**Background**

We are a small robotics company that supplies outdoor research and inspection teams. They need a four-wheel rugged robot platform that carries their instruments over rough ground and through narrow service tunnels. Each team mounts its own equipment and repairs the robot in the field, often far from a workshop.

**Goals**

- Carry 10 kg (100 N) on top, held by M5 bolts on our 25 mm grid.
- Drive at 1.3 m/s or more, with 600 W of drive power in total.
- Climb a 25 degree slope fully loaded. Stand still there after an emergency stop, a lost radio link or a dead battery.
- Turn round within a circle of 0.8 m.
- Run for two hours of mixed driving on one charge. The battery must be changed outdoors without tools.
- Let a damaged wheel and its drive be exchanged outdoors with the electronics housing left closed.

**Constraints**

- At most 520 mm wide, 600 mm long and 320 mm high, with at least 55 mm of ground clearance.
- At most 27 kg without payload.
- Protection to IP65.
- A 25.2 V electrical system, to suit our chargers.
- Six user sockets at the rear: two USB, two Ethernet, CAN and payload supply. Each has a 32 mm square flange, M3 screws on a 24 mm square and a 24 mm panel hole.
- An emergency stop button for the standard 22.3 mm hole. Pressing it must leave the on-board computer running.
- 60 robots a year. The build cost should stay under 7,000 euros each, and all tooling together under 20,000 euros.

---

**What 37 kg asks of a wheel**

I size the drive at the limits: 27 kg of robot and 10 kg of payload, so 363 N. On 25 degrees the slope pulls with 363 × sin 25° = 153 N. At a wheel radius of 102 mm that is 15.6 N m, or 3.9 N m a wheel if all four share it evenly. They may not. With the centre of mass 200 mm up and a wheelbase of 320 mm, the downhill pair carries 0.5 + 200 × tan 25° / 320 = 0.79 of the load. Shared by load, each downhill wheel needs 6.2 N m.

The 0.8 m circle settles the steering. Car-type steering can't turn that tightly, and four steered wheels need four more sealed actuators. I let the wheels skid. The wheelbase is shorter than the 394 mm track, which keeps the scrubbing torque down: at a friction of 0.7 it is at most 0.7 × 91 N × 320/394 × 0.102 m = 5.3 N m a wheel.

For strength I put the whole weight on one wheel and multiply by three for shock: 1.1 kN.

**Where the motors go**

Geared motors inside the hull are the obvious choice. But the battery has to come out through the rear, between the rear axles. It is 212 mm wide over its runners and the hull is 286 mm wide inside, which leaves 37 mm a side. So the motors go into the wheels, without gears: four frameless outer-rotor motors of 150 W, 600 W in all.

The stator is 112 mm across with a 25 mm stack. At a shear of 13 kPa in the middle of the air gap it gives 13,000 × π × 0.1125 × 0.025 × 0.0563 = 6.5 N m. That is its rating, with 13 N m at peak. The rating is only just above the 6.2 needed. I estimate a winding rise of 77 K at rated torque, still to be tested, so heat shapes the parts round the stator.

Each stator also holds a spring-applied 6 N m brake. If every tyre grips, four of them give 24 N m against 15.6 on the slope, and they close when power goes.

**A wheel that pulls out**

The axle stands still and the wheel turns round it on a 6905 and a 6001 bearing. The axle is 7075 aluminium, which leads heat to the hull far better than stainless steel, and it is hollow for the motor leads. It plugs into a 6061 boss on the hull, where two M8 set screws lock it from below. Loosen them and the wheel comes out, followed by its 18 mm plug through the boss's 25 mm bore. The alternative, a flange bolted from inside, would mean opening the lid.

The axle is strained most when a tyre skids sideways under the whole weight: 0.7 × 363 N at the ground, 102 mm below the axle, makes 26 N m, and the key seat sees about 50 MPa. The boss is loaded most by the shock: 1.1 kN × 50 mm = 55 N m, which puts about 0.55 kN on the worst of its four M5 screws.

Mud is the main enemy of the lip seal. The seal runs on a hardened steel collar, and the boss reaches over the nose of the motor cover, so splashes have to turn two corners first.

There is no suspension. The tyre has 24 open cells in each side and gives a little. I mould it in natural rubber, and its compression mould is the only large tool I allow myself. The tooling limit rules out die-cast wheels, so at 240 a year the shells, covers, bosses and axles are turned from bar, then drilled or milled. All four wheel units are alike.

**A hull that stays shut**

A milled housing would turn most of a costly block into chips, and a die-cast one breaks the tooling limit. I fold a tub from 2 mm 5052 sheet and weld it between two laser-cut 4 mm walls. The walls are thicker because the wheel loads enter there. The upper rear face leans 27 degrees, which turns the six sockets toward someone standing behind the robot. Their screws go into one tapped plate instead of 24 loose nuts.

The inside is stacked to stay under the height limit. Two dual motor drivers and two brake resistors lie on the floor on thermal pads. The battery slides in above the rear driver on a tray with two printed PA12 rails. The electronics tray hangs 5 mm above the battery.

A battery loaded from the top would mean taking off the payload each time, so it gets a rear hatch with four star knobs. The opening passes the pack only the right way round, and the pack plugs itself in.

The lid sits on a hollow seal that 50 N squeezes by 1.1 mm. Its screws stand in short upright slots, so they start while the lid is still high. The payload bolts to a separate 3 mm slotted plate on 22 mm posts. Bolts and nuts fit under it, and no user has to drill the lid.

**Leads and the stop circuit**

No cable runs outside, and none crosses a turning joint. Each wheel's leads go through its axle to one keyed plug, with a loop inside the hull long enough to let the plug out. Leads from below rise through two grommets in the electronics tray.

The stop button sits on the right wall between the tyres. It cuts one supply that alone feeds the brakes, the drivers' enable inputs and the main contactor's coil. The computer is fed ahead of the contactor and stays on.

**Building it**

Nuts and studs are pressed in, then the hull is welded and coated. The hatch frame, sockets and bosses follow, then everything on the floor and the battery tray, through the open top. Wheels are built and tested aside; a rod screwed into the axle's tip guides the stator into the magnets. They plug in from outside. The loaded electronics tray is lowered onto four pins and screwed from outside. Lid, payload plate, battery and hatch close the job.

**Check against the brief**

- Payload: 100 N on eight posts; M5 slots at a 25 mm pitch reach the grid at 25, 50, 75 and 100 mm either side of the centre line. They can't reach the centre line itself, so a row of eight 5.5 mm holes runs there, between the two middle posts. Grid met. Strength isn't shown: the bending of plate and lid under 300 N of shock on one mid-plate bolt has to be worked out.
- Speed: 145 rpm gives 1.55 m/s against 1.3. Met by rating; to be tested on a nearly empty battery.
- Drive power: 4 × 150 W by the motors' rating. At the shafts, 6.5 N m at 145 rpm is 99 W each, 396 W in all. Is that enough for you, or do you need stronger motors?
- Slope: 6.2 N m needed before rolling resistance, 6.5 rated. The difference covers a rolling resistance of about 2% of the load, and rough ground takes more. So the stator's stack must grow, by a length still to be worked out. To be tested, together with the temperature.
- Holding without power: the downhill brakes give 12 N m. The lightly loaded uphill tyres add only 4.9 at a friction of 0.7, so it is 16.9 against 15.6 N m. That is a thin margin, and loose ground gives less. A runaway robot can hurt someone, so each brake must give 10 N m: the downhill tyres then set the limit at 9.3 each, and 2 × 9.3 + 4.9 = 23.5 N m is 1.5 times the need. The 6 N m brake already fills its room in the stator, so the wheel must grow outward, by at most (520 − 468) / 2 = 26 mm; how far, and the release current, have to be worked out. Missed until then, and the new brakes are still to be tested.
- Turning circle: about 0.70 m, or 0.74 if the wheels grow to the full 520 mm of width, against 0.8. Met.
- Two hours: 25.2 V × 15 Ah = 378 Wh allows 189 W on average. Computer, radio, contactor and open brakes take 32 W of it; the draw of mixed driving has to be worked out. To be tested.
- Battery change without tools: four star knobs, and the pack plugs itself in. Met in the dry. Rain can reach the rear driver through the open hatch, so a hood for the change must be added.
- Wheel exchange: one hex key does it. The boss's bore is open to the weather while the wheel is off, so a rubber stopper for it, slit for the leads, must be packed with each robot. It isn't in the model yet; met once it is.
- Size: 468 × 524 × 289 mm, over hubs, tyres and payload plate, against 520 × 600 × 320. Met, as long as the wheels grow by no more than 26 mm each.
- Clearance: 65 mm against 55. Met.
- Mass: specified as 24 kg, from my tally of the parts, against 27 allowed. That leaves 3 kg, or 0.75 kg a wheel, for the stronger brakes and the longer wheels. Met, as long as they add no more, though the first robot must be weighed.
- IP65: every opening has a seal. To be tested.
- 25.2 V, sockets and stop button: a 25.2 V pack, six 32 mm flanges with 24 mm screw squares and holes, and a 22.3 mm button hole. Met.
- Cost: not costed. Folded sheet, turned parts, four equal wheels and a single mould serve it. Build and tooling must be priced against 7,000 and 20,000 euros before release.

Two more questions stay open. With the brakes closed, the robot can't be pushed when it is off: do you need a hand release? Without suspension, a wheel can lift on uneven ground: must one pair of wheels pivot for yours?

The model below doesn't have the stronger brakes, the longer stators, the hood or the stoppers yet. It can't be released before they are in.

design.py (build123d, millimetres) builds the pieces and their assembly, and ends with product, the parts list, where each made piece names the folder of its shop programs. Its other words: bodies: what moves as one, the first standing still; joins: how the copies of a body hold; joints: a tree, each at 0 in the pose drawn; rolls: how it runs on the floor; cables: drawn only; order: each copy with the way it comes from, and how far; show: about six seconds of the product at work; along: threaded on before the wire is fixed; carries: the load of its use; yearly: how many are made in a year; spec: the ratings, loads, sizes and flows of such a product; drives: what moves each axis; tools: tool points with their payload. Part 1 of 3:

FILE: design.py
import math

from build123d import *


# Minibot, a four-wheel skid-steer platform. x to the right, y forward, z up.

# ---- Running gear
WHEELBASE, AXLE_Z = 320, 102

# ---- Hull: a bent tub welded between two flat walls
SHEET, BEND_R = 2, 2
HULL_W, WALL, WALL_EDGE_R = 294, 4, 3
HULL_L = 410  # the front end repeats the rear's facets
FLOOR_Z, CHIN_Z, KNEE_Z = 65, 84, 196
RIM_Z = 259.1  # under the lid
CHIN_IN, SLOPE = 16, 27
WALL_POCKET, WALL_POCKET_R, WALL_POCKET_DEPTH, WALL_POCKET_PITCH = (56, 44), 6.5, 2, 60
WALL_POCKET_ROWS = ((99, 4), (148, 4), (218, 5))  # height and count, clear of the axle bosses
RIM_LEAD = 0.4  # chamfer that leads the lid's skirt onto the walls
RIM_OPEN_Y = 160  # inner edge of the sealing flanges
SIDE_X, END_Y = HULL_W / 2, HULL_L / 2
INNER_X, FLOOR_TOP = SIDE_X - WALL, FLOOR_Z + SHEET
SIN, COS, TAN = (f(math.radians(SLOPE)) for f in (math.sin, math.cos, math.tan))
RIM_Y = END_Y - (RIM_Z - KNEE_Z) * TAN

# ---- Hatch
HATCH_W, HATCH_H, HATCH_R, HATCH_Z, HATCH_GAP = 272, 77, 6, 141.5, 1
KNOB_PITCH, FRAME_PITCH = (256, 61), (75, 89)
KNOB_STUD = 15
OPENING, OPENING_R, TUB_OPENING = (204, 59), 5, (238, 72)  # through the frame and through the tub
OPENING_PLAY = 2  # round the battery, its runners and its key rib, which pass only the right way round
FRAME_W, FRAME_H, FRAME_T = 276, 103, 6
HATCH_SEAL, HATCH_SEAL_W, HATCH_SEAL_T = (236, 70), 5, 4.5  # closed-cell EPDM, squeezed by a third on the frame
STIFFENER, STIFFENER_T = (200, 55), 6  # the hatch bows 0.3 under gasket and pads
PAD, PAD_X, PAD_T, PAD_FITTED = (30, 40), 83, 5, 3.5  # 70 N on the battery

# ---- Connector panel
PORTS, PORT_PITCH, BUTTON_X, PORT_UP = 6, 38, -112.5, 27
PORT_X = [BUTTON_X + PORT_PITCH * (k + 1) for k in range(PORTS)]
PORT_FLANGE, PORT_FLANGE_T, PORT_SCREWS, PORT_HOLE = 32, 3, 24, 24
PORT_SEAL_T, PORT_SEAT, PORT_DEPTH = 1, 0.8, 34
CAP_D, CAP_H, EYELET_T = 28, 22, 0.5
BUTTON_HOLE = 19.2
NUT_PLATE_T, NUT_PLATE_H = 4, 35
STOP_HOLE, STOP_Z, STOP_DEPTH = 22.3, 215, 42  # IEC 60947-5-1 hole for the stop button, in the right wall between the tyres

# ---- Lid and payload plate
LID_Z = 264
LID_PLAY, LID_END_PLAY = 0.3, 1.2  # to the walls and to the slopes, on which the lid must not land
LID_X, LID_UNDER = SIDE_X + LID_PLAY + SHEET, LID_Z - SHEET
LID_Y = END_Y - (LID_Z - KNEE_Z) * TAN + (LID_END_PLAY + SHEET) / COS
SKIRT_MID, SKIRT, SKIRT_DEEP = 11, 18.5, 32  # down the slope from the lid's top
SKIRT_STEP_X, SKIRT_STEP_Y = (95, 100), (-48, -42)
LID_SCREW_Y, LID_SCREW_Z = (-140, 0, 140), 252
LID_SLOT = 1.2  # the screws start while the lid lies loose on its seal, and stop it when it is pressed down
LID_SEAL, LID_SEAL_Y, LID_SEAL_R = (3.6, 4), 166, 8  # hollow D profile on the rim; 50 N squeeze it by 1.1
NUT_SEAT_D, NUT_SEAT_DEPTH = 10, 2  # counterbores for the lid's nuts
POST_D, POST_H = 10, 22
POSTS = [(x, y) for x in (-131, 131) for y in (-82, 41, 146)] + [(0, -82), (0, 146)]
PLATE_W, PLATE_T, PLATE_Y, PLATE_R = 280, 3, (-123, 156), 6
PLATE_NOTCH = (53, 33, -110)
SLOT_W, SLOT_L, SLOT_X, SLOT_Y, SLOT_PITCH, SLOT_ROWS = 5.5, 46, (38, 93), -85, 25, 10
VENT_AT, PUCK_AT, SMA_AT = (-111, -122), (0, -131), (48, -141)
CHARGE_AT, CHARGE_SCREWS, CHARGE_HOLE = (88, -142), 26, 24
DATA_AT, DATA_SCREWS, DATA_HOLE = (128.5, -145), 19, 16
RADIO_AT, RADIO_PITCH = (-85, -122), (93, 54)
RADIO_DROP, RADIO_H = 16, 22
M12_SEAL, FLANGE_SEAL, STOP_SEAL, SMA_SEAL = (13, 1.5), (19, 1), (24, 1.5), (8, 1.5)  # O-rings of the fittings, bore and cord
SQUEEZE = 0.25

# ---- Wheel unit: radii, and z along the axle from the hull's side outward
BOSS_D, BOSS_L = 68, 25
PILOT_HOLE, PILOT_D, PILOT_L, BOSS_BORE = 30, 29.9, 10, 25
BOSS_FLOOR, BOSS_RECESS = 17, 31  # the boss reaches over the cover's nose and keeps mud from the seal
BOSS_PCD, BOSS_SEAT, BOSS_SEAT_D = 50, 11.5, 9.5  # four M5 screws, driven from outside
BOSS_GROOVE, BOSS_GROOVE_DEPTH = (16.6, 19.3), 1.5  # for O-ring 34 x 2
AXLE_GROOVE, AXLE_GROOVE_ROOT = (0.5, 2.5), 27.3  # in the boss, for O-ring 25 x 1.5
SET_D, SET_L, SET_Z, SET_ANGLES, FLAT_R, FLAT_W = 8, 20, 8.5, (150, 210), 11.3, 9  # side lock: two screws from below, on two sunk flats
AXLE_D, AXLE_NECK, AXLE_TIP, AXLE_BORE, AXLE_Z0, AXLE_Z1 = 24.98, 16.9, 11.98, 12, -PILOT_L, 82.5  # the inner rings slide on the standing axle
AXLE_LEAD = (2.5, 0.9)  # 20 degrees into the O-ring
MANDREL_D, MANDREL_DEPTH = 6, 10  # thread for the rod that guides the stator into the magnets
COLLAR_D, COLLAR_Z, LEAD_SLOT_W, LEAD_SLOT_Z, LEAD_SLOT_R = 28, (36, 46), 11, (37, 45), 3
SLEEVE_T = 0.4  # lines that slot
PLUG_D, PLUG_Z = 18, (-42, -13)  # the wheel's plug follows the axle out through the boss
KEY_W, KEY_L, KEY_Z, KEY_SEAT, KEYWAY_TO = 5, 8, 55, 5.5, 10.8  # DIN 6885 for a 17 mm shaft
CARRIER_R, CARRIER_IN, CARRIER_Z = 36.97, 31, (36.5, 69.5)
CARRIER_BORE, CARRIER_SEAT = 17, 17.05  # pressed up to the collar
CARRIER_LIP, CARRIER_WEB, CARRIER_RECESS, CARRIER_HUB, CARRIER_HUB_END = 39.5, 50, 34.5, 12.95, 60
CHANNEL_W, CHANNEL_DEPTH, WINDOW_D, WINDOW_R = 15, 5.5, 8, 22  # for the phase and sensor leads, and for the brake's
DOWEL_D, DOWEL_L = 3, 8  # ISO 2338
CLOCK_ANGLE, CLOCK_Z, CLOCK_OUT, CLOCK_HOLE, CLOCK_SLOT = 120, 44, 1.5, 2.98, 3.05  # a dowel under a tooth sets the core to the Hall latches
STATOR_R, STACK_Z, COIL_Z, TEETH = (37, 56), (42, 67), (37.5, 71.5), 27
ROTOR_R, ROTOR_Z, MAGNETS = (56.5, 59, 61.95), (39.5, 67.5), 30
BRAKE_R, BRAKE_L, BRAKE_DISC, BRAKE_SCREW_R, BRAKE_THREAD = (13, 33), 20, (65.2, 67.8), 22, 8  # inside the stator
HEX_FLATS, HEX_Z, HEX_LEAD, HEX_BORE = 24, (62.5, 71), 2, 18  # drives the brake's disc
FLANGE_R, FLANGE_SCREW_R, FLANGE_THREAD, FLANGE_SINK, FLANGE_SPIGOT = 25, 20, 6, 6.75, (13.96, 0.9)
BEARING, BEARING_Z, BEARING_SEAT = (12, 28, 8), 75, 27.98  # 6001-2RS C3 in an N7 seat
COVER_BEARING, COVER_BEARING_Z, COVER_SEAT = (25, 42, 9), 27, 41.97  # 6905-2RS C3 in an N7 seat
SEAL_TRACK, SEAL_D, SEAL_W, SEAL_Z, TRACK_BORE = 30, 40, 7, 19.5, 25.02  # for lip seal 30 x 40 x 7
SHELL_R, SHELL_IN, SHELL_Z, SHELL_FLOOR, SHELL_STOP, SHELL_HUB = 72, 62, (21, 80), 74, 60.5, (25, 87)
SHELL_GROOVES, SHELL_ROOT = ((33.5, 42.5), (45, 55), (57.5, 74)), 64
SHELL_RELIEF = (11, 83.6)  # clears the inner ring and the axle's end
MANDREL_HOLE, HUB_PLUG = 14, (16, 1.5)
SHELL_ORING = (64, 1.15)  # for O-ring 124 x 1.5
SPOKES, SPOKE_W, POCKET_R, POCKET_DEPTH, POCKET_CORNER = 6, 7, (26, 68), 3.5, 5.5
COVER_R, COVER_Z, COVER_DISH, COVER_FLOOR = 71.5, 18, (61, 41), 27
COVER_SPIGOT, SPIGOT_END, COVER_CONE, COVER_BACK, COVER_HUB, COVER_NOSE, COVER_LIP = 61.97, 25, 55, 30, 24.5, 24, 15.75
COVER_SCREWS, COVER_SCREW_R, COVER_THREAD, COVER_TURN = 6, 67.5, 8.5, 40
ENCODER_R, ENCODER_Z = (38, 43.5), (29.3, 33.3)  # 128 poles of 2 mm, 0.5 under the encoder chip
SENSOR_R, SENSOR_ARC, SENSOR_SCREW_R, SENSOR_SCREW_ARC, SENSOR_THREAD = (26.5, 60.5), 84, 34, 60, 8
SENSOR_PLUG_R, BOARD_T = 32, 1.6

# ---- Tyre
TYRE_W, TYRE_MID, CROWN_R, SHOULDER_R, TYRE_LIP = 70, 50, 98.4, 96, 74.5
RIDGE_W, RIDGE_R = 9.6, 70  # keys into the shell's middle groove
CELLS, CELL_R, CELL_WEB, CELL_CORNER = 24, (82, 92.5), 3.5, 2.5
CELL_DEPTH = 33.5
TREAD_ROWS, TREAD_R, LUG_H, LUG_SINK = 12, 100, 3.5, 1.2
ROW = 2 * math.pi * TREAD_R / TREAD_ROWS
TREAD_TURN = (51, 0, 20, 0)
# Feet of the lugs (across, along), each with the share that its top keeps.
MIDDLE_LUGS = [([(0.5, 0), (-4, 7), (-12.5, 0), (-4, -7)], 0.35),
               ([(34.7, 7.5), (26, 10), (22, 3), (22, -3), (26, -10), (34.7, -7.5)], 0.75),
               ([(-24, 0), (-28.5, 10), (-34.7, 7.5), (-34.7, -7.5), (-28.5, -10)], 0.75)]
PAIRED_LUGS = [([(17.5, 0.4), (5.5, 0.4), (1, 10), (9, 16)], 0.68),
               ([(-14, 7), (-23, 12.5), (-27.5, 10.5), (-23.5, 1.5)], 0.5)]
SLANT_LUGS = [([(16, 5.5), (6, 11), (3, 9.5), (-0.5, -6)], 0.68),
              ([(-12, 5.5), (-17, 14.5), (-22.5, 12), (-28.5, -6.5)], 0.7),
              ([(-25, 9), (-34.7, 2), (-34.7, -12.5), (-30, -7.5)], 0.75)]

# ---- Inside the hull
DRIVER_Y, DRIVER_SIZE, DRIVER_BODY, DRIVER_STUDS, THERMAL_T, EAR_T = 75, (150, 97, 29), 122, (138, 70), 1, 3
DRIVER_Z = FLOOR_TOP + THERMAL_T
PHASE_PLUG, HALL_PLUG, RESISTOR_PLUG, PLUG_OUT = (48, 18), (20, 10), (-20, 8), 9
SUPPLY_PLUG, CAN_PLUG, ENABLE_PLUG, PLUG_TOP = (45, 36), (-36, -48), (57, -57), 20
RESISTOR_AT, RESISTOR_SIZE, RESISTOR_STUDS = (112, 55), (44, 76, 14), 88
SPACER_H, SPACER_X, SPACER_Y, SPACER_PITCH = 45, 112.5, -94, 92
BATTERY, RUNNER_W, RUNNER_H, KEY_RIB, BATTERY_NOSE = (200, 168, 54), 212, 5, (26, 34), 12
BATTERY_Z = FLOOR_TOP + SPACER_H + SHEET
BATTERY_STOP = -END_Y - HATCH_GAP + STIFFENER_T + PAD_FITTED + BATTERY[1]
BED_W, BED_REAR, BED_STOP, BED_WINDOW = 238, -195, (70, 40), (70, 110)
SOCKET_UP, SOCKET_WINDOW, SOCKET_STUDS, SOCKET_L, SOCKET_POLE = 24, (26, 14), 46, 17, 6
CONTACT_D, CONTACT_DEPTH = 4.5, 15
RAIL_Y, RAIL_H, RAIL_IN, RAIL_OUT, RAIL_REBATE = (-193, -33), 11, 12, 6.5, (6, 5.4)
RAIL_FLARE, RAIL_FLARE_L = (5, 3), 16  # aside and upward
TRAY_Z, TRAY_W, TRAY_L, TAB_Y, TAB_W, TAB_H, TRAY_SCREW_Z = 173, 268, 224, 88, 30, 19, 184
TAB_PLAY, EAR, REST_AT, REST_HOLE, REST_DROP = 0.2, (14, 13), (110, 179.5), (3.1, 3), 0.2  # the ears land on dowels, just under the screws' level
TRAY_TOP, TAB_X = TRAY_Z + SHEET, INNER_X - TAB_PLAY
GROMMETS, GROMMET_HOLE = [(-42, 32), (42, 32)], 34
COMPUTER_AT, COMPUTER_STUDS = (-25, -64), (138, 50)
COMPUTER_REAR_PLUGS, COMPUTER_TOP_PLUGS = (-49.5, -11.5, 26.5, 52), (-53, -33, 14, 33, 52)
IMU_AT, IMU_STUDS = (0, 0), 36
CONVERTER_AT, CONVERTER_STUDS = (-105, 55), 78
FUSE_AT, FUSE_STUDS = (-27, 88), 82
FUSE_POSTS = {"battery -": (-6, -10), "rear -": (-15, -10), "front -": (-24, -10), "in": (22, -10), "out": (22, 11), "board": (-4, 11)}
CONTACTOR_AT, CONTACTOR_STUDS = (64, 88), 54
CONTACTOR_POSTS = {"in": (0, 11), "rear": (-6, -7), "front": (6, -7), "precharge": (-10, 4)}
CONTROLLER_AT, CONTROLLER_W, CONTROLLER_Y, STANDOFF_H = (93, -48), 76, (-58, 88), 10
CONTROLLER_HOLES = [(x, y) for x in (-33, 33) for y in (-53, 53)] + [(0, 83)]
TRAY_WINDOWS = [(COMPUTER_AT, (100, 56)), (CONTROLLER_AT, (40, 80))]
CONTROLLER_Z = TRAY_Z + STANDOFF_H
CONTROLLER_PLUGS = {"port": (-15.5, -46), "payload": (17, -46), "charge": (1, -46), "button": (-24, -28), "radio": (-27, -10),
                    "computer": (-27, 5), "drivers": (-27, 20), "converter": (-18, 45), "supply": (-2, 45), "coil": (-12, 66), "stop": (20, 80),
                    "enable": (-28, 68), "precharge": (-18, 81)}

# ---- Fasteners
PITCH = {3: 0.5, 4: 0.7, 5: 0.8, 6: 1, 8: 1.25}
CLEAR = {3: 3.4, 4: 4.5, 5: 5.5}
CLINCH = {3: (4.2, 6.3, 1.5), 4: (5.4, 7.9, 2), 5: (6.4, 8.7, 2)}  # shank, body, height
CLOSED_NUT = (1.4, 6.8, 11.2)  # shank, thread and whole length of a closed clinch nut M5
STUD_HOLE, SINK_D, SINK_HOLE = 4, 9, 4.8
ON_BASE = (Align.CENTER, Align.CENTER, Align.MIN)
UNDER = (Align.CENTER, Align.CENTER, Align.MAX)


def grid(at, pitch):
    """The corners of a rectangular hole pattern, or its two ends if one pitch is 0."""
    return sorted({(at[0] + i * pitch[0] / 2, at[1] + j * pitch[1] / 2) for i in (-1, 1) for j in (-1, 1)})


def polar(r, angle):
    return r * math.cos(math.radians(angle)), r * math.sin(math.radians(angle))


def panel(end, x=0, up=0):
    """The sloped panel at the rear (-1) or front (1): y up the slope from the crease, z outward."""
    return Plane((x, end * (END_Y - up * SIN), KNEE_Z + up * COS), x_dir=(-end, 0, 0), z_dir=(0, end * COS, SIN))


def side(hand, y=0, z=0, x=SIDE_X):
    """An upright plane at the left (-1) or right (1): y up, z outward."""
    return Plane((hand * x, y, z), x_dir=(0, hand, 0), z_dir=(hand, 0, 0))


def hub(hand, end):
    """A wheel unit's place on the hull's side: x up, z outward."""
    return Plane((hand * SIDE_X, end * WHEELBASE / 2, AXLE_Z), x_dir=(0, 0, 1), z_dir=(hand, 0, 0))


def radial(angle, r, z):
    """A place on a round piece, with z outward along a radius."""
    return Plane((*polar(r, angle), z), x_dir=(0, 0, 1), z_dir=(*polar(1, angle), 0))


HATCH_PLANE = Plane((0, -END_Y, HATCH_Z), x_dir=(1, 0, 0), z_dir=(0, -1, 0))
CORNERS = {"rear left": (-1, -1), "rear right": (1, -1), "front left": (-1, 1), "front right": (1, 1)}
WALL_POCKETS = [(WALL_POCKET_PITCH * (k - (count - 1) / 2), z) for z, count in WALL_POCKET_ROWS for k in range(count)]
STOP_WALL_POCKETS = [place for place in WALL_POCKETS if math.dist(place, (0, STOP_Z)) > WALL_POCKET[1]]
KNOBS = grid((0, 0), KNOB_PITCH)
FRAME_SCREWS = [(FRAME_PITCH[0] * (k - 1.5), j * FRAME_PITCH[1] / 2) for j in (-1, 1) for k in range(4)]
PORT_HOLES = grid((0, 0), (PORT_SCREWS, PORT_SCREWS))
EYELET_HOLE = (-PORT_SCREWS / 2, PORT_SCREWS / 2)
PORTS_MID = (PORT_X[0] + PORT_X[-1]) / 2
BOSS_SCREWS = [polar(BOSS_PCD / 2, 90 * k) for k in range(4)]
COVER_HOLES = [polar(COVER_SCREW_R, 360 * k / COVER_SCREWS) for k in range(COVER_SCREWS)]
SENSOR_HOLES = [polar(SENSOR_SCREW_R, k * SENSOR_SCREW_ARC / 2) for k in (-1, 1)]
CARRIER_HOLES = [(-x, y) for x, y in SENSOR_HOLES]
BRAKE_HOLES = [polar(BRAKE_SCREW_R, 60 + 120 * k) for k in range(3)]
FLANGE_HOLES = [polar(FLANGE_SCREW_R, 30 + 120 * k) for k in range(3)]
RESTS = grid((0, REST_AT[1]), (2 * REST_AT[0], 0))
DRIVER_HOLES = [p for end in (-1, 1) for p in grid((0, end * DRIVER_Y), DRIVER_STUDS)]
RESISTORS = grid((0, RESISTOR_AT[1]), (2 * RESISTOR_AT[0], 0))
RESISTOR_HOLES = [p for at in RESISTORS for p in grid(at, (0, RESISTOR_STUDS))]
SPACERS = grid((0, SPACER_Y), (2 * SPACER_X, SPACER_PITCH))
FLOOR_STUDS = DRIVER_HOLES + RESISTOR_HOLES + SPACERS
TRAY_STUDS = (grid(COMPUTER_AT, COMPUTER_STUDS) + grid(IMU_AT, (IMU_STUDS, 0)) + grid(CONVERTER_AT, (0, CONVERTER_STUDS))
              + grid(FUSE_AT, (FUSE_STUDS, 0)) + grid(CONTACTOR_AT, (CONTACTOR_STUDS, 0)))
STANDOFFS = [(CONTROLLER_AT[0] + x, CONTROLLER_AT[1] + y) for x, y in CONTROLLER_HOLES]
CHARGE_HOLES, DATA_HOLES = grid(CHARGE_AT, (CHARGE_SCREWS,) * 2), grid(DATA_AT, (DATA_SCREWS,) * 2)
RADIO_HOLES = grid(RADIO_AT, RADIO_PITCH)
SOCKET_PLANE = Plane((0, BATTERY_STOP, BATTERY_Z + SOCKET_UP), x_dir=(-1, 0, 0), z_dir=(0, 1, 0))
HALF_OUTLINE = [(RIM_Y, RIM_Z), (END_Y, KNEE_Z), (END_Y, CHIN_Z), (END_Y - CHIN_IN, FLOOR_Z)]
HULL_OUTLINE = [(-y, z) for y, z in HALF_OUTLINE] + HALF_OUTLINE[::-1]


def strip(plane, points):
    """Section of a bent sheet whose outside runs anticlockwise through the points."""
    outside = [Vector(p) for p in points]
    inward = [Vector(0, 0, 1).cross(b - a).normalized() for a, b in zip(outside, outside[1:])]
    inside = [p + (a + b) * (SHEET / (1 + a.dot(b))) for p, a, b in zip(outside, inward[:1] + inward, inward + inward[-1:])]
    with BuildSketch(plane) as section:
        Polygon(*outside, *inside[::-1], align=None)
        for corners, radius in ((outside[1:-1], BEND_R + SHEET), (inside[1:-1], BEND_R)):
            fillet([section.vertices().sort_by_distance(p)[0] for p in corners], radius)
    return section.sketch


def turned(*points):
    """Half section (radius, z) of a round piece."""
    with BuildSketch(Plane.XZ) as section:
        with BuildLine():
            Polyline(*points, close=True)
        make_face()
    return section.sketch


def tapped(d, depth):
    """A blind tapped hole that runs along +z, with three pitches of core hole beyond the thread."""
    core, end = (d - PITCH[d]) / 2, depth + 3 * PITCH[d]
    with BuildPart() as hole:
        revolve(turned((0, 0), (d / 2, 0), (d / 2, depth), (core, depth), (core, end), (0, end)), Axis.Z)
    return hole.part


# ======== Hull

def make_tub():
    with BuildPart() as tub:
        extrude(strip(Plane.YZ, [(-RIM_OPEN_Y, RIM_Z), *HULL_OUTLINE, (RIM_OPEN_Y, RIM_Z)]), amount=INNER_X, both=True)
        with BuildSketch(HATCH_PLANE):
            RectangleRounded(*TUB_OPENING, 2 * OPENING_R)
            with Locations(*KNOBS, *FRAME_SCREWS):
                Circle(CLEAR[5] / 2)
        extrude(amount=-SHEET, mode=Mode.SUBTRACT)
        with BuildSketch(panel(-1, up=PORT_UP)):
            with Locations((BUTTON_X, 0)):
                Circle(BUTTON_HOLE / 2)
            with Locations(*[(x, 0) for x in PORT_X]):
                Circle(PORT_HOLE / 2)
                with Locations(*PORT_HOLES):
                    Circle(CLEAR[3] / 2)
        extrude(amount=-SHEET, mode=Mode.SUBTRACT)
        with BuildSketch(Plane.XY.offset(FLOOR_Z)):
            with Locations(*FLOOR_STUDS):
                Circle(STUD_HOLE / 2)
        extrude(amount=SHEET, mode=Mode.SUBTRACT)
    return tub.part


def make_side_wall(pockets=WALL_POCKETS):
    with BuildPart() as wall:
        with BuildSketch() as outline:
            Polygon(*HULL_OUTLINE, align=None)
            fillet(outline.vertices().filter_by_position(Axis.Y, FLOOR_Z, KNEE_Z), BEND_R + SHEET)
        extrude(amount=WALL)
        fillet(wall.edges().group_by(Axis.Z)[-1].sort_by(Axis.Y)[:-1], WALL_EDGE_R)
        with BuildSketch(Plane.YZ):
            with Locations((RIM_Z, WALL)):
                RegularPolygon(RIM_LEAD, 4)
        extrude(amount=END_Y, both=True, mode=Mode.SUBTRACT)
        with BuildSketch():
            with Locations(*pockets):
                RectangleRounded(*WALL_POCKET, WALL_POCKET_R)
        extrude(amount=WALL_POCKET_DEPTH, mode=Mode.SUBTRACT)
        with Locations(*[(end * WHEELBASE / 2, AXLE_Z, WALL) for end in (-1, 1)]):
            Hole(PILOT_HOLE / 2)
            with Locations(*BOSS_SCREWS):
                Hole(CLINCH[5][0] / 2)
        with Locations(*[(y, LID_SCREW_Z, WALL) for y in LID_SCREW_Y]):
            Hole(CLINCH[5][0] / 2)
        with Locations(*[(y, LID_SCREW_Z) for y in LID_SCREW_Y]):
            Cylinder(NUT_SEAT_D / 2, NUT_SEAT_DEPTH, align=ON_BASE, mode=Mode.SUBTRACT)
        with Locations(*[(end * TAB_Y, TRAY_SCREW_Z, WALL) for end in (-1, 1)]):
            CounterSinkHole(SINK_HOLE / 2, SINK_D / 2, counter_sink_angle=90)
        with Locations(*RESTS):
            Cylinder(REST_HOLE[0] / 2, REST_HOLE[1], align=ON_BASE, mode=Mode.SUBTRACT)
    return wall.part


def make_stop_wall():
    """The right side wall, which carries the stop button."""
    plain = make_side_wall(STOP_WALL_POCKETS)
    with BuildPart() as wall:
        add(plain)
        with Locations((0, STOP_Z, WALL)):
            Hole(STOP_HOLE / 2)
    return wall.part


def make_hatch_frame():
    with BuildPart() as frame:
        with BuildSketch():
            RectangleRounded(FRAME_W, FRAME_H, HATCH_R)
        extrude(amount=FRAME_T)
        with BuildSketch():
            RectangleRounded(*OPENING, OPENING_R)
            sill, bed, wide = -OPENING[1] / 2, BATTERY_Z - HATCH_Z, RUNNER_W / 2 + OPENING_PLAY
            for left, low, high in ((-wide, sill, bed + RUNNER_H + OPENING_PLAY), (0, bed + KEY_RIB[0] - OPENING_PLAY, bed + KEY_RIB[1] + OPENING_PLAY)):
                with Locations((left, low)):
                    RectangleRounded(wide - left, high - low, OPENING_PLAY, align=(Align.MIN, Align.MIN))
        extrude(amount=FRAME_T, mode=Mode.SUBTRACT)
        with Locations(*FRAME_SCREWS):
            Hole(5 / 2)  # M5
        with Locations(*KNOBS):
            Hole(CLINCH[5][0] / 2)
    return frame.part


def make_hatch():
    with BuildPart() as hatch:
        with BuildSketch():
            RectangleRounded(HATCH_W, HATCH_H, HATCH_R)
        extrude(amount=SHEET)
        with Locations(*KNOBS):
            Hole(CLEAR[5] / 2)
    return hatch.part


def make_hatch_stiffener():
    with BuildPart() as stiffener:
        with BuildSketch():
            RectangleRounded(*STIFFENER, OPENING_R)
        extrude(amount=STIFFENER_T)
    return stiffener.part


def make_hatch_gasket():
    with BuildPart() as gasket:
        with BuildSketch():
            RectangleRounded(*HATCH_SEAL, OPENING_R + HATCH_SEAL_W)
            RectangleRounded(*(size - 2 * HATCH_SEAL_W for size in HATCH_SEAL), OPENING_R, mode=Mode.SUBTRACT)
        extrude(amount=HATCH_SEAL_T)
    return gasket.part


def make_battery_pad():
    with BuildPart() as pad:
        with BuildSketch():
            RectangleRounded(*PAD, OPENING_R)
        extrude(amount=PAD_T)
    return pad.part


def make_port_nut_plate():
    with BuildPart() as plate:
        with BuildSketch():
            RectangleRounded(PORT_X[-1] - PORT_X[0] + NUT_PLATE_H, NUT_PLATE_H, 3)
        extrude(amount=NUT_PLATE_T)
        with GridLocations(PORT_PITCH, 0, PORTS, 1):
            Hole(PORT_HOLE / 2)
            with Locations(*PORT_HOLES):
                Hole(3 / 2)  # M3
    return plate.part


def make_port_gasket():
    with BuildPart() as gasket:
        with BuildSketch():
            RectangleRounded(PORT_FLANGE, PORT_FLANGE, 4)
        extrude(amount=PORT_SEAL_T)
        Hole(PORT_HOLE / 2)
        with Locations(*PORT_HOLES):
            Hole(CLEAR[3] / 2)
    return gasket.part


# ======== Lid

def make_lid():
    """The end skirts close over the side skirts; a bend relief stays open at each corner, outside the gasket"""
    outer, relief = BEND_R + SHEET, 1
    setback = outer * math.tan(math.radians(90 - SLOPE) / 2)
    flat_x, flat_y, seam = LID_X - outer - relief, LID_Y - setback - relief, 0.5

    def down(end, length, inward=0):
        return end * (LID_Y + length * SIN - inward * COS), LID_Z - length * COS - inward * SIN

    with BuildPart() as lid:
        extrude(strip(Plane.YZ, [down(1, SKIRT_MID), down(1, 0), down(-1, 0), down(-1, SKIRT_MID)]), amount=flat_x, both=True)
        leg = LID_Z - 2 * outer
        extrude(strip(Plane.XZ, [(LID_X, leg), (LID_X, LID_Z), (-LID_X, LID_Z), (-LID_X, leg)]), amount=flat_y, both=True)
        # Rear skirt, stepped down at both corners; front skirt, deep all along
        top, (step_in, step_out) = -setback - relief, SKIRT_STEP_X
        half = [(LID_X, top), (LID_X, -SKIRT), (step_out, -SKIRT), (step_in, -SKIRT_MID)]
        for end, points in ((-1, [(-x, y) for x, y in half] + half[::-1]),
                            (1, [(-LID_X, top), (-LID_X, -SKIRT_DEEP), (LID_X, -SKIRT_DEEP), (LID_X, top)])):
            with BuildSketch(Plane((0, end * LID_Y, LID_Z), x_dir=(-end, 0, 0), z_dir=(0, end * COS, SIN))) as skirt:
                Polygon(*points, align=None)
                steps = skirt.vertices().filter_by_position(Axis.X, -step_out, step_out)
                if steps:
                    fillet(steps, 2)
            extrude(amount=-SHEET)
        # Side skirts, which step down toward the front
        inward = SHEET + seam
        root = (outer + relief - inward * SIN) / COS
        low, deep = down(-1, SKIRT, inward), down(1, SKIRT_DEEP, inward)
        for x in (-LID_X, LID_X - SHEET):
            with BuildSketch(Plane.YZ.offset(x)):
                Polygon(down(-1, root, inward), low, (SKIRT_STEP_Y[0], low[1]), (SKIRT_STEP_Y[1], deep[1]), deep, down(1, root, inward), align=None)
            extrude(amount=SHEET)
        with BuildSketch(Plane.YZ):
            with Locations(*[(y, LID_SCREW_Z - LID_SLOT / 2) for y in LID_SCREW_Y]):
                SlotCenterToCenter(LID_SLOT, CLEAR[5], rotation=90)
        extrude(amount=LID_X, both=True, mode=Mode.SUBTRACT)
        with BuildSketch(Plane.XY.offset(LID_Z)):
            for places, d in ((POSTS, CLEAR[4]), (RADIO_HOLES, CLEAR[5]), (CHARGE_HOLES + DATA_HOLES, CLINCH[3][0]),
                              ([VENT_AT, PUCK_AT], 12.2), ([SMA_AT], 6.5), ([CHARGE_AT], CHARGE_HOLE), ([DATA_AT], DATA_HOLE)):
                with Locations(*places):
                    Circle(d / 2)
        extrude(amount=-SHEET, mode=Mode.SUBTRACT)
    return lid.part


def make_lid_gasket():
    width, height = LID_SEAL
    middle = INNER_X + width / 2
    with BuildSketch() as rim:
        RectangleRounded(2 * middle, 2 * LID_SEAL_Y, LID_SEAL_R)
    with BuildPart() as gasket:
        with BuildSketch(Plane.XZ):
            with Locations((middle, height - width / 2)):
                Circle(width / 2)
                Rectangle(width, height - width / 2, align=(Align.CENTER, Align.MAX))
        sweep(path=rim.wire())
    return gasket.part


def make_post():
    with BuildPart() as post:
        Cylinder(POST_D / 2, POST_H, align=ON_BASE)
        chamfer(post.edges().filter_by(GeomType.CIRCLE), 0.3)
        Hole(4 / 2)  # M4 from both ends
    return post.part


def make_payload_plate():
    (rear, front), (mouth, root, depth) = PLATE_Y, PLATE_NOTCH
    half = [(root, depth), (mouth, rear), (PLATE_W / 2, rear), (PLATE_W / 2, front)]
    with BuildPart() as plate:
        with BuildSketch() as outline:
            Polygon(*half, *[(-x, y) for x, y in half[::-1]], align=None)
            fillet(outline.vertices(), PLATE_R)
            with Locations(*[(hand * x, SLOT_Y + k * SLOT_PITCH) for x in SLOT_X for hand in (-1, 1) for k in range(SLOT_ROWS)]):
                SlotOverall(SLOT_L, SLOT_W, mode=Mode.SUBTRACT)  # for M5 payload bolts
            with Locations(*[(0, SLOT_Y + k * SLOT_PITCH) for k in range(1, SLOT_ROWS - 1)]):
                Circle(SLOT_W / 2, mode=Mode.SUBTRACT)  # the grid's centre line, between the middle posts
        extrude(amount=PLATE_T)
        with Locations(*[(x, y, PLATE_T) for x, y in POSTS]):
            CounterSinkHole(SINK_HOLE / 2, SINK_D / 2, counter_sink_angle=90)
    return plate.part


# ======== Trays

def make_battery_tray():
    outer, front = BEND_R + SHEET, BATTERY_STOP + SHEET
    with BuildPart() as tray:
        edge = front - outer - SHEET
        with BuildSketch():
            with Locations((0, (BED_REAR + edge) / 2)):
                RectangleRounded(BED_W, edge - BED_REAR, 4)
                with GridLocations(BED_WINDOW[0] + 20, 0, 2, 1):
                    RectangleRounded(*BED_WINDOW, 10, mode=Mode.SUBTRACT)
            with Locations(*SPACERS):
                Circle(CLEAR[4] / 2, mode=Mode.SUBTRACT)
        extrude(amount=SHEET)
        # End stop, which carries the socket
        extrude(strip(Plane.YZ, [(edge - 1, 0), (front, 0), (front, SHEET + BED_STOP[1])]), amount=BED_STOP[0] / 2, both=True)
        with BuildSketch(Plane.XZ.offset(-front)):
            with Locations((0, SHEET + SOCKET_UP)):
                RectangleRounded(*SOCKET_WINDOW, 2)
                with GridLocations(SOCKET_STUDS, 0, 2, 1):
                    Circle(STUD_HOLE / 2)
        extrude(amount=SHEET, mode=Mode.SUBTRACT)
    return tray.part


def make_battery_rail():
    """The right rail. Its mouth is a funnel for the battery's runner."""
    (rear, front), (deep, high), (aside, upward) = RAIL_Y, RAIL_REBATE, RAIL_FLARE
    with BuildPart() as rail:
        with BuildSketch():
            Polygon((aside - RAIL_IN, rear), (RAIL_OUT, rear), (RAIL_OUT, front), (-RAIL_IN, front), (-RAIL_IN, rear + RAIL_FLARE_L), align=None)
        extrude(amount=RAIL_H)
        for y, size in ((rear, (deep + aside, high + upward)), (rear + RAIL_FLARE_L, RAIL_REBATE), (front, RAIL_REBATE)):
            with BuildSketch(Plane.XZ.offset(-y)):
                with Locations((-RAIL_IN, 0)):
                    Rectangle(2 * size[0], 2 * size[1])
        loft(ruled=True, mode=Mode.SUBTRACT)
        with Locations(*grid((0, SPACER_Y), (0, SPACER_PITCH))):
            Hole(CLEAR[4] / 2)
    return rail.part


def make_left_battery_rail():
    right = make_battery_rail()
    with BuildPart() as rail:
        add(right)
        mirror(about=Plane.YZ, mode=Mode.REPLACE)
    return rail.part


def make_electronics_tray():
    with BuildPart() as tray:
        with BuildSketch():
            RectangleRounded(TRAY_W, TRAY_L, 6)
        extrude(amount=SHEET)
        for end in (-1, 1):
            tabs = strip(Plane.XZ.offset(end * TAB_Y), [(-TAB_X, TAB_H), (-TAB_X, 0), (TAB_X, 0), (TAB_X, TAB_H)])
            extrude(tabs, amount=TAB_W / 2, both=True)
        for x in (-TAB_X, TAB_X - SHEET):  # ears, notched for the dowels in the walls
            with BuildSketch(Plane.YZ.offset(x)):
                with Locations(*grid((0, TAB_H), (2 * TAB_Y + TAB_W + EAR[0], 0))):
                    Rectangle(*EAR, align=(Align.CENTER, Align.MAX))
                with Locations(*[(y, z + REST_DROP - TRAY_Z - DOWEL_D / math.sqrt(2)) for y, z in RESTS]):
                    Rectangle(2 * DOWEL_D, 2 * DOWEL_D, rotation=45, mode=Mode.SUBTRACT)
            extrude(amount=SHEET)
        with BuildSketch(Plane.YZ):
            with Locations(*[(end * TAB_Y, TRAY_SCREW_Z - TRAY_Z) for end in (-1, 1)]):
                Circle(CLINCH[4][0] / 2)
        extrude(amount=INNER_X, both=True, mode=Mode.SUBTRACT)
        with BuildSketch():
            for place, size in TRAY_WINDOWS:
                with Locations(place):
                    RectangleRounded(*size, 10)
        extrude(amount=SHEET, mode=Mode.SUBTRACT)
        for places, d in ((TRAY_STUDS, STUD_HOLE), (STANDOFFS, CLINCH[3][0]), (GROMMETS, GROMMET_HOLE)):
            with Locations(*places):
                Hole(d / 2)
    return tray.part


def make_controller_board():
    with BuildPart() as board:
        with BuildSketch():
            with Locations((0, sum(CONTROLLER_Y) / 2)):
                Rectangle(CONTROLLER_W, CONTROLLER_Y[1] - CONTROLLER_Y[0])
            with Locations(*CONTROLLER_HOLES):
                Circle(3.2 / 2, mode=Mode.SUBTRACT)
        extrude(amount=BOARD_T)
    return board.part


# ======== Wheel unit. The outsides and bores (radius, z) are listed toward +z.

BOSS_OUTSIDE = [(PILOT_D / 2 - 0.5, -PILOT_L), (PILOT_D / 2, -PILOT_L + 1), (PILOT_D / 2, 0), (BOSS_D / 2 - 0.5, 0), (BOSS_D / 2, 0.5),
                (BOSS_D / 2, BOSS_L - 1), (BOSS_D / 2 - 1, BOSS_L)]
BOSS_INSIDE = [(BOSS_BORE / 2 + 0.5, -PILOT_L), (BOSS_BORE / 2, -PILOT_L + 0.5), (BOSS_BORE / 2, BOSS_FLOOR - 0.5), (BOSS_BORE / 2 + 0.5, BOSS_FLOOR),
               (BOSS_RECESS, BOSS_FLOOR), (BOSS_RECESS, BOSS_L)]
AXLE_OUTSIDE = [(AXLE_D / 2 - AXLE_LEAD[1], AXLE_Z0), (AXLE_D / 2, AXLE_Z0 + AXLE_LEAD[0]), (AXLE_D / 2, COLLAR_Z[0]), (COLLAR_D / 2, COLLAR_Z[0]),
                (COLLAR_D / 2, COLLAR_Z[1]), (CARRIER_SEAT / 2, COLLAR_Z[1]), (CARRIER_SEAT / 2, CARRIER_HUB_END - 1), (AXLE_NECK / 2, CARRIER_HUB_END),
                (AXLE_NECK / 2, SHELL_FLOOR), (AXLE_TIP / 2, SHELL_FLOOR), (AXLE_TIP / 2, AXLE_Z1 - 1), (AXLE_TIP / 2 - 0.3, AXLE_Z1)]
TRACK_OUTSIDE = [(SEAL_TRACK / 2, BOSS_FLOOR), (SEAL_TRACK / 2, COVER_BEARING_Z - 1.5), (SEAL_TRACK / 2 - 0.7, COVER_BEARING_Z)]
TRACK_INSIDE = [(TRACK_BORE / 2, BOSS_FLOOR), (TRACK_BORE / 2, COVER_BEARING_Z - 0.5), (TRACK_BORE / 2 + 0.5, COVER_BEARING_Z)]
CARRIER_OUTSIDE = [(CARRIER_R - 0.5, CARRIER_Z[0]), (CARRIER_R, CARRIER_Z[0] + 1), (CARRIER_R, STACK_Z[1]), (CARRIER_LIP, STACK_Z[1]),
                   (CARRIER_LIP, CARRIER_Z[1])]
CARRIER_INSIDE = [(CARRIER_IN, CARRIER_Z[0]), (CARRIER_IN, COLLAR_Z[1]), (CARRIER_BORE / 2 + 0.5, COLLAR_Z[1]),
                  (CARRIER_BORE / 2, COLLAR_Z[1] + 0.5), (CARRIER_BORE / 2, CARRIER_HUB_END), (CARRIER_RECESS, CARRIER_HUB_END), (CARRIER_RECESS, CARRIER_Z[1])]
HEX_R = HEX_FLATS / 2 / math.cos(math.radians(30))
HEX_OUTSIDE = [(HEX_FLATS / 2 - 0.5, HEX_Z[0]), (HEX_R - 0.3, HEX_Z[0] + HEX_LEAD), (HEX_R - 0.3, HEX_Z[1]), (FLANGE_R, HEX_Z[1]), (FLANGE_R, SHELL_FLOOR),
               (FLANGE_SPIGOT[0], SHELL_FLOOR), (FLANGE_SPIGOT[0], SHELL_FLOOR + FLANGE_SPIGOT[1])]
SHELL_OUTSIDE = [(SHELL_R - 0.5, SHELL_Z[0]), (SHELL_R, SHELL_Z[0] + 1), (SHELL_R, SHELL_Z[1] - 0.5), (SHELL_R - 0.5, SHELL_Z[1]),
                 (SHELL_HUB[0], SHELL_Z[1]), (SHELL_HUB[0], SHELL_HUB[1] - 2), (SHELL_HUB[0] - 2, SHELL_HUB[1])]
ORING_END, BEARING_END, HUB_END = SHELL_Z[0] + SHELL_ORING[1], BEARING_Z + BEARING[2], COVER_BEARING_Z + COVER_BEARING[2]
SHELL_INSIDE = [(SHELL_ORING[0], SHELL_Z[0]), (SHELL_ORING[0], ORING_END), (SHELL_IN + 0.3, ORING_END), (SHELL_IN, ORING_END + 0.3),
                (SHELL_IN, ROTOR_Z[1]), (SHELL_STOP, ROTOR_Z[1]), (SHELL_STOP, SHELL_FLOOR), (BEARING_SEAT / 2 + 0.3, SHELL_FLOOR),
                (BEARING_SEAT / 2, SHELL_FLOOR + 0.3), (BEARING_SEAT / 2, BEARING_END), (SHELL_RELIEF[0], BEARING_END)]
COVER_OUTSIDE = [(COVER_R - 0.5, COVER_Z), (COVER_R, COVER_Z + 0.5), (COVER_R, SHELL_Z[0]), (COVER_SPIGOT, SHELL_Z[0]), (COVER_SPIGOT, SPIGOT_END - 1),
                 (COVER_SPIGOT - 0.5, SPIGOT_END), (COVER_CONE, SPIGOT_END), (ENCODER_R[1], ENCODER_Z[0]), (ENCODER_R[0] - 0.05, ENCODER_Z[0]),
                 (ENCODER_R[0] - 0.05, COVER_BACK), (COVER_HUB, COVER_BACK), (COVER_HUB, HUB_END - 0.5), (COVER_HUB - 0.5, HUB_END)]
COVER_FACE = [(COVER_DISH[0], COVER_Z), (COVER_DISH[1], COVER_FLOOR), (COVER_NOSE, COVER_FLOOR), (COVER_NOSE, COVER_Z)]
COVER_INSIDE = [(COVER_LIP, COVER_Z), (COVER_LIP, SEAL_Z), (SEAL_D / 2, SEAL_Z), (SEAL_D / 2, COVER_BEARING_Z - 0.5), (SEAL_D / 2 + 0.2, COVER_BEARING_Z),
                (COVER_SEAT / 2, COVER_BEARING_Z), (COVER_SEAT / 2, HUB_END - 0.5), (COVER_SEAT / 2 + 0.5, HUB_END)]


def make_axle_boss():
    with BuildPart() as boss:
        revolve(turned(*BOSS_OUTSIDE, *BOSS_INSIDE[::-1]), Axis.Z)
        add(ring(*BOSS_GROOVE, 0, BOSS_GROOVE_DEPTH), mode=Mode.SUBTRACT)
        add(ring(BOSS_BORE / 4, AXLE_GROOVE_ROOT / 2, *AXLE_GROOVE), mode=Mode.SUBTRACT)
        with Locations(*[(x, y, BOSS_FLOOR) for x, y in BOSS_SCREWS]):
            CounterBoreHole(CLEAR[5] / 2, BOSS_SEAT_D / 2, BOSS_FLOOR - BOSS_SEAT)
        with Locations(*[radial(angle, 0, SET_Z) for angle in SET_ANGLES]):
            Cylinder(SET_D / 2, BOSS_D, align=ON_BASE, mode=Mode.SUBTRACT)  # M8
    return boss.part


def make_axle():
    """Stout and of aluminium, as it leads the stator's heat to the hull."""
    with BuildPart() as axle:
        revolve(turned(*AXLE_OUTSIDE, (0, AXLE_Z1), (0, LEAD_SLOT_Z[1]), (AXLE_BORE / 2, LEAD_SLOT_Z[1]), (AXLE_BORE / 2, AXLE_Z0)), Axis.Z)
        with Locations(*[radial(angle, FLAT_R, SET_Z) for angle in SET_ANGLES]):
            Box(FLAT_W, AXLE_D, AXLE_D, align=ON_BASE, mode=Mode.SUBTRACT)
        with BuildSketch(Plane.YZ):  # the leads leave the bore here
            with Locations((0, sum(LEAD_SLOT_Z) / 2)):
                RectangleRounded(LEAD_SLOT_W, LEAD_SLOT_Z[1] - LEAD_SLOT_Z[0], LEAD_SLOT_R)
        extrude(amount=COLLAR_D, both=True, mode=Mode.SUBTRACT)
        with BuildSketch(Plane.YZ.offset(KEY_SEAT)):
            with Locations((0, KEY_Z)):
                SlotOverall(KEY_L, KEY_W, rotation=90)
        extrude(amount=KEY_W, mode=Mode.SUBTRACT)
        with Locations(Plane((0, 0, AXLE_Z1), z_dir=(0, 0, -1))):
            add(tapped(MANDREL_D, MANDREL_DEPTH), mode=Mode.SUBTRACT)
    return axle.part


def make_seal_collar():
    """The lip seal's hard, plunge-ground track; it also is the axle's shoulder on the boss."""
    with BuildPart() as collar:
        revolve(turned(*TRACK_OUTSIDE, *TRACK_INSIDE[::-1]), Axis.Z)
    return collar.part


def make_stator_carrier():
    with BuildPart() as carrier:
        revolve(turned(*CARRIER_OUTSIDE, *CARRIER_INSIDE[::-1]), Axis.Z)
        add(ring(CARRIER_HUB, CARRIER_RECESS, CARRIER_WEB, CARRIER_Z[1]), mode=Mode.SUBTRACT)  # room for the brake
        with Locations((0, 0, CARRIER_Z[0])):
            Box(2 * CARRIER_LIP, CHANNEL_W, 2 * CHANNEL_DEPTH, mode=Mode.SUBTRACT)
        with Locations((WINDOW_R, 0, CARRIER_WEB)):
            Hole(WINDOW_D / 2)
        with Locations(*[(x, y, CARRIER_WEB) for x, y in BRAKE_HOLES]):
            Hole(CLEAR[4] / 2)
        with Locations((KEYWAY_TO / 2, 0, COLLAR_Z[1])):
            Box(KEYWAY_TO, KEY_W, CARRIER_HUB_END - COLLAR_Z[1], align=ON_BASE, mode=Mode.SUBTRACT)
        with Locations(*[(x, y, CARRIER_Z[0]) for x, y in CARRIER_HOLES]):
            add(tapped(3, SENSOR_THREAD), mode=Mode.SUBTRACT)
        with Locations(radial(CLOCK_ANGLE, CARRIER_IN - 1, CLOCK_Z)):
            Cylinder(CLOCK_HOLE / 2, DOWEL_L, align=ON_BASE, mode=Mode.SUBTRACT)
    return carrier.part


def make_brake_hub():
    """Turns the brake's disc, and shuts in the outer bearing."""
    with BuildPart() as hub:
        revolve(turned(*HEX_OUTSIDE, (HEX_BORE / 2, HEX_OUTSIDE[-1][1]), (HEX_BORE / 2, HEX_Z[0])), Axis.Z)
        with BuildSketch(Plane.XY.offset(HEX_Z[0])):
            Circle(FLANGE_R)
            RegularPolygon(HEX_R, 6, mode=Mode.SUBTRACT)
        extrude(amount=HEX_Z[1] - HEX_Z[0], mode=Mode.SUBTRACT)
        with Locations(*[Plane((x, y, HEX_Z[1]), z_dir=(0, 0, -1)) for x, y in FLANGE_HOLES]):
            CounterSinkHole(CLEAR[3] / 2, FLANGE_SINK / 2, counter_sink_angle=90)
    return hub.part

def sector(radii, angle, web, corner):
    """A window about +x between two radii and two straight webs."""
    with BuildSketch() as window:
        Circle(radii[1])
        Circle(radii[0], mode=Mode.SUBTRACT)
        tip, reach = web / 2 / math.sin(math.radians(angle / 2)), 2 * radii[1]
        x, y = polar(reach, angle / 2)
        Polygon((tip, 0), (tip + x, -y), (tip + x, y), align=None, mode=Mode.INTERSECT)
        if corner:
            fillet(window.vertices().filter_by(lambda v: abs(v.Y) > 0.01), corner)
    return window.sketch


def spoke_pocket():
    return sector(POCKET_R, 360 / SPOKES, SPOKE_W, POCKET_CORNER)


def make_wheel_shell():
    with BuildPart() as shell:
        revolve(turned(*SHELL_OUTSIDE, (0, SHELL_HUB[1]), (0, SHELL_RELIEF[1]), SHELL_RELIEF, *SHELL_INSIDE[::-1]), Axis.Z)
        with Locations((0, 0, SHELL_HUB[1])):
            CounterBoreHole(MANDREL_HOLE / 2, HUB_PLUG[0] / 2, HUB_PLUG[1])
        for z0, z1 in SHELL_GROOVES:
            revolve(turned((SHELL_ROOT, z0), (SHELL_R + 1, z0), (SHELL_R + 1, z1), (SHELL_ROOT, z1)), Axis.Z, mode=Mode.SUBTRACT)
        pocket = spoke_pocket()
        with BuildSketch(Plane.XY.offset(SHELL_Z[1])):
            with PolarLocations(0, SPOKES):
                add(pocket)
        extrude(amount=-POCKET_DEPTH, mode=Mode.SUBTRACT)
        with Locations(*[(x, y, SHELL_Z[0]) for x, y in COVER_HOLES]):
            add(tapped(4, COVER_THREAD), mode=Mode.SUBTRACT)
        with Locations(*[(x, y, SHELL_FLOOR) for x, y in FLANGE_HOLES]):
            add(tapped(3, FLANGE_THREAD), mode=Mode.SUBTRACT)
    return shell.part


def make_motor_cover():
    with BuildPart() as cover:
        revolve(turned(*COVER_OUTSIDE, *COVER_INSIDE[::-1], *COVER_FACE[::-1]), Axis.Z)
        with Locations(*[(x, y, SHELL_Z[0]) for x, y in COVER_HOLES]):
            Hole(CLEAR[4] / 2)
    return cover.part


def make_sensor_board():
    with BuildPart() as board:
        extrude(sector(SENSOR_R, SENSOR_ARC, 0, 0), amount=BOARD_T, dir=(0, 0, 1))
        with Locations(*SENSOR_HOLES):
            Hole(3.2 / 2)
    return board.part


def lug(foot, top):
    """A faceted block that stands square on the crown and tapers upward."""
    across, along = (sum(v) / len(foot) for v in zip(*foot))
    drop = (CROWN_R - SHOULDER_R) / (TYRE_W / 2) ** 2
    turn = math.degrees(along / TREAD_R)
    seat = Plane((*polar(CROWN_R - drop * across ** 2 - LUG_SINK, turn), across), x_dir=(*polar(1, turn + 90), 0), z_dir=(*polar(1, turn), 2 * drop * across))
    outermost = max((a for a, _ in foot), key=abs)
    lean = 0.5 * (outermost - across) if abs(outermost) > TYRE_W / 2 - 1 else 0  # shoulder lugs stay close to the sidewall
    with BuildPart() as block:
        with BuildSketch(seat):
            Polygon(*[(t - along, a - across) for a, t in foot], align=None)
        with BuildSketch(seat.offset(LUG_SINK + LUG_H)):
            Polygon(*[((t - along) * top, lean + (a - across - lean) * top) for a, t in foot], align=None)
        loft(ruled=True)
    return block.part


def make_tyre():
    half = TYRE_W / 2
    row = (MIDDLE_LUGS + [([(a, k * t) for a, t in foot], top) for foot, top in PAIRED_LUGS for k in (-1, 1)]
           + [([(k * a, ROW / 2 + k * t) for a, t in foot], top) for foot, top in SLANT_LUGS for k in (-1, 1)])
    lugs = [lug(foot, top) for foot, top in row] + [lug([(-a, t + ROW) for a, t in foot], top) for foot, top in row]
    pitch = 360 / CELLS
    shrink = CELL_DEPTH * math.tan(math.radians(1))
    mouth = sector(CELL_R, pitch, CELL_WEB, CELL_CORNER)
    floor = sector((CELL_R[0] + shrink, CELL_R[1] - shrink), pitch, CELL_WEB + 2 * shrink, CELL_CORNER - shrink)
    cells = []
    for hand in (-1, 1):
        with BuildPart() as cell:
            loft([Pos(0, 0, hand * half) * mouth, Pos(0, 0, hand * (half - CELL_DEPTH)) * floor], ruled=True)
        cells.append(cell.part)
    with BuildPart() as tyre:
        with BuildSketch(Plane.XZ):
            with BuildLine():
                bore = [(SHOULDER_R, half), (TYRE_LIP, half), (SHELL_R, half - 4), (SHELL_R, RIDGE_W / 2), (RIDGE_R, RIDGE_W / 2 - 1)]
                Polyline(*bore, *[(r, -z) for r, z in bore[::-1]])
                ThreePointArc((SHOULDER_R, -half), (CROWN_R, 0), (SHOULDER_R, half))
            make_face()
        revolve(axis=Axis.Z)
        with PolarLocations(0, CELLS):
            add(cells, mode=Mode.SUBTRACT)
        with PolarLocations(0, TREAD_ROWS // 2):
            add(lugs)
    return tyre.part


# ======== Bought parts of the wheel unit

def ring(inner, outer, z0, z1):
    with BuildPart() as part:
        revolve(turned((inner, z0), (outer, z0), (outer, z1), (inner, z1)), Axis.Z)
    return part.part


def bearing_rings(bore, outside, width):
    return ring(bore / 2, bore / 2 + 2.5, 0, width), ring(bore / 2 + 2.75, outside / 2, 0, width)


def o_ring(bore, cord):
    with BuildPart() as part:
        Torus((bore + cord) / 2, cord / 2)
    return part.part


def make_stator_core():
    with BuildPart() as core:
        with BuildSketch(Plane.XY.offset(STACK_Z[0])):
            Circle(STATOR_R[1])
            Circle(STATOR_R[1] - 2, mode=Mode.SUBTRACT)
            with PolarLocations(STATOR_R[1] - 1, TEETH, start_angle=180 / TEETH):
                Rectangle(4, 2, mode=Mode.SUBTRACT)
            with PolarLocations(47.5, TEETH):
                Rectangle(14.6, 4.5)
            Circle(STATOR_R[0] + 4)
            Circle(STATOR_R[0], mode=Mode.SUBTRACT)
            with PolarLocations(STATOR_R[0], 1, start_angle=CLOCK_ANGLE):
                Rectangle(2 * CLOCK_OUT + 0.5, CLOCK_SLOT, mode=Mode.SUBTRACT)
        extrude(amount=STACK_Z[1] - STACK_Z[0])
    return core.part


def make_stator_winding():
    middle = sum(STACK_Z) / 2
    with BuildPart() as coil:
        with BuildSketch(Plane.YZ.offset(42)):
            with Locations((0, middle)):
                RectangleRounded(9.6, COIL_Z[1] - COIL_Z[0], 4)
                Rectangle(4.5, STACK_Z[1] - STACK_Z[0], mode=Mode.SUBTRACT)
        extrude(amount=11)
    lacing = ring(43, 46, COIL_Z[0] + 1, COIL_Z[0] + 4)
    with BuildPart() as winding:
        with PolarLocations(0, TEETH):
            add(coil.part)
        add(lacing)
        with Locations((STATOR_R[0] + 3.5, 0, COIL_Z[0] + 0.5)):  # terminal of the three phases
            Box(5, 8, 3.5, align=ON_BASE)
    return winding.part


def make_magnet_ring():
    with BuildPart() as rotor:
        with BuildSketch(Plane.XY.offset(ROTOR_Z[0])):
            Circle(ROTOR_R[1] + 1)
            Circle(ROTOR_R[0], mode=Mode.SUBTRACT)
            with PolarLocations(ROTOR_R[1] - 2, MAGNETS):
                Rectangle(4, 1, mode=Mode.SUBTRACT)
        extrude(amount=ROTOR_Z[1] - ROTOR_Z[0])
        add(ring(ROTOR_R[1] + 0.5, ROTOR_R[2], *ROTOR_Z))
    return rotor.part


def make_lip_seal():
    shaft, bore = SEAL_TRACK / 2 - 0.2, SEAL_D / 2 + 0.1  # as sold: both lips and the rim are tight
    with BuildPart() as seal:
        revolve(turned((bore, 0), (bore, SEAL_W), (shaft + 1, SEAL_W), (shaft + 0.1, 5.5), (shaft + 0.8, 5), (shaft + 0.8, 3), (shaft, 2), (shaft + 0.8, 1),
                       (shaft + 2.3, 1), (shaft + 2.3, SEAL_W - 1.5), (bore - 1.5, SEAL_W - 1.5), (bore - 1.5, 0)), Axis.Z)
    return seal.part


def make_brake():
    """Magnet body with coil, springs and armature, and the end plate that they press the disc against."""
    (inner, outer), (near, far), end = BRAKE_R, BRAKE_DISC, CARRIER_WEB + BRAKE_L
    with BuildPart() as brake:
        revolve(turned((inner + 0.5, CARRIER_WEB), (outer, CARRIER_WEB), (outer, end), (inner + 2, end), (inner + 2, far + 0.1), (outer - 3, far + 0.1),
                       (outer - 3, near - 0.1), (inner + 2, near - 0.1), (inner + 2, CARRIER_HUB_END), (inner, CARRIER_HUB_END), (inner, CARRIER_WEB + 0.5)), Axis.Z)
        with Locations(*[(x, y, CARRIER_WEB) for x, y in BRAKE_HOLES]):
            add(tapped(4, BRAKE_THREAD), mode=Mode.SUBTRACT)
    return brake.part


def make_brake_disc():
    with BuildPart() as disc:
        with BuildSketch(Plane.XY.offset(BRAKE_DISC[0])):
            Circle(BRAKE_R[1] - 3.5)
            RegularPolygon(HEX_FLATS / 2 + 0.04, 6, major_radius=False, mode=Mode.SUBTRACT)
        extrude(amount=BRAKE_DISC[1] - BRAKE_DISC[0])
    return disc.part


def make_hub_plug():
    with BuildPart() as plug:
        Cylinder(HUB_PLUG[0] / 2 - 0.03, HUB_PLUG[1], align=UNDER)
    return plug.part


def make_lead_sleeve():
    with BuildPart() as sleeve:
        with BuildSketch(Plane.YZ):
            with Locations((0, sum(LEAD_SLOT_Z) / 2)):
                for wall, mode in ((0, Mode.ADD), (SLEEVE_T, Mode.SUBTRACT)):
                    RectangleRounded(LEAD_SLOT_W - 2 * wall, LEAD_SLOT_Z[1] - LEAD_SLOT_Z[0] - 2 * wall, LEAD_SLOT_R - wall, mode=mode)
        extrude(amount=COLLAR_D / 2 + 1, both=True)
        Box(AXLE_BORE + 1, AXLE_BORE, sum(LEAD_SLOT_Z), mode=Mode.SUBTRACT)  # notch over the bore
    return sleeve.part


def make_wheel_socket():
    """Potted in the axle's end, with the motor's leads on it."""
    spigot, face = AXLE_BORE / 2 - 0.03, PLUG_Z[1]
    with BuildPart() as socket:
        revolve(turned((0, face - 10), (7, face - 10), (7, face), (PLUG_D / 2, face), (PLUG_D / 2, AXLE_Z0), (spigot, AXLE_Z0), (spigot, AXLE_Z0 + 10),
                       (0, AXLE_Z0 + 10)), Axis.Z)
    return socket.part


def make_wheel_plug():
    back, face = PLUG_Z
    with BuildPart() as plug:
        revolve(turned((0, back), (7, back), (PLUG_D / 2, back + 8), (PLUG_D / 2, face), (7, face), (7, face - 10), (0, face - 10)), Axis.Z)
    return plug.part


def make_key():
    with BuildPart() as key:
        with BuildSketch(Plane.YZ):
            SlotOverall(KEY_L, KEY_W, rotation=90)
        extrude(amount=KEY_W)
    return key.part


# ======== Bought fittings

def seal_groove(bore, cord):
    """Room for an O-ring in a face that lies on z = 0."""
    return ring(bore / 2, bore / 2 + 1.2 * cord, 0, cord * (1 - SQUEEZE))


def seal_seat(bore, cord):
    return Pos(0, 0, cord * (1 - SQUEEZE) / 2)


def make_port_socket():
    face = PORT_SEAT + PORT_FLANGE_T
    with BuildPart() as socket:
        with BuildSketch(Plane.XY.offset(PORT_SEAT)):
            RectangleRounded(PORT_FLANGE, PORT_FLANGE, 4)
            with Locations(*PORT_HOLES):
                Circle(3.2 / 2, mode=Mode.SUBTRACT)
        extrude(amount=PORT_FLANGE_T)
        with BuildSketch(Plane.XY.offset(face)):
            Rectangle(PORT_FLANGE, 11)
            Rectangle(11, PORT_FLANGE)
            Circle(13)
        extrude(amount=1.2)
        revolve(turned((0, -PORT_DEPTH), (5, -PORT_DEPTH), (6.5, -22), (11.7, -20), (11.7, 2), (12, 2), (12, 16), (9, 16), (9, 7), (0, 7)), Axis.Z)
    return socket.part
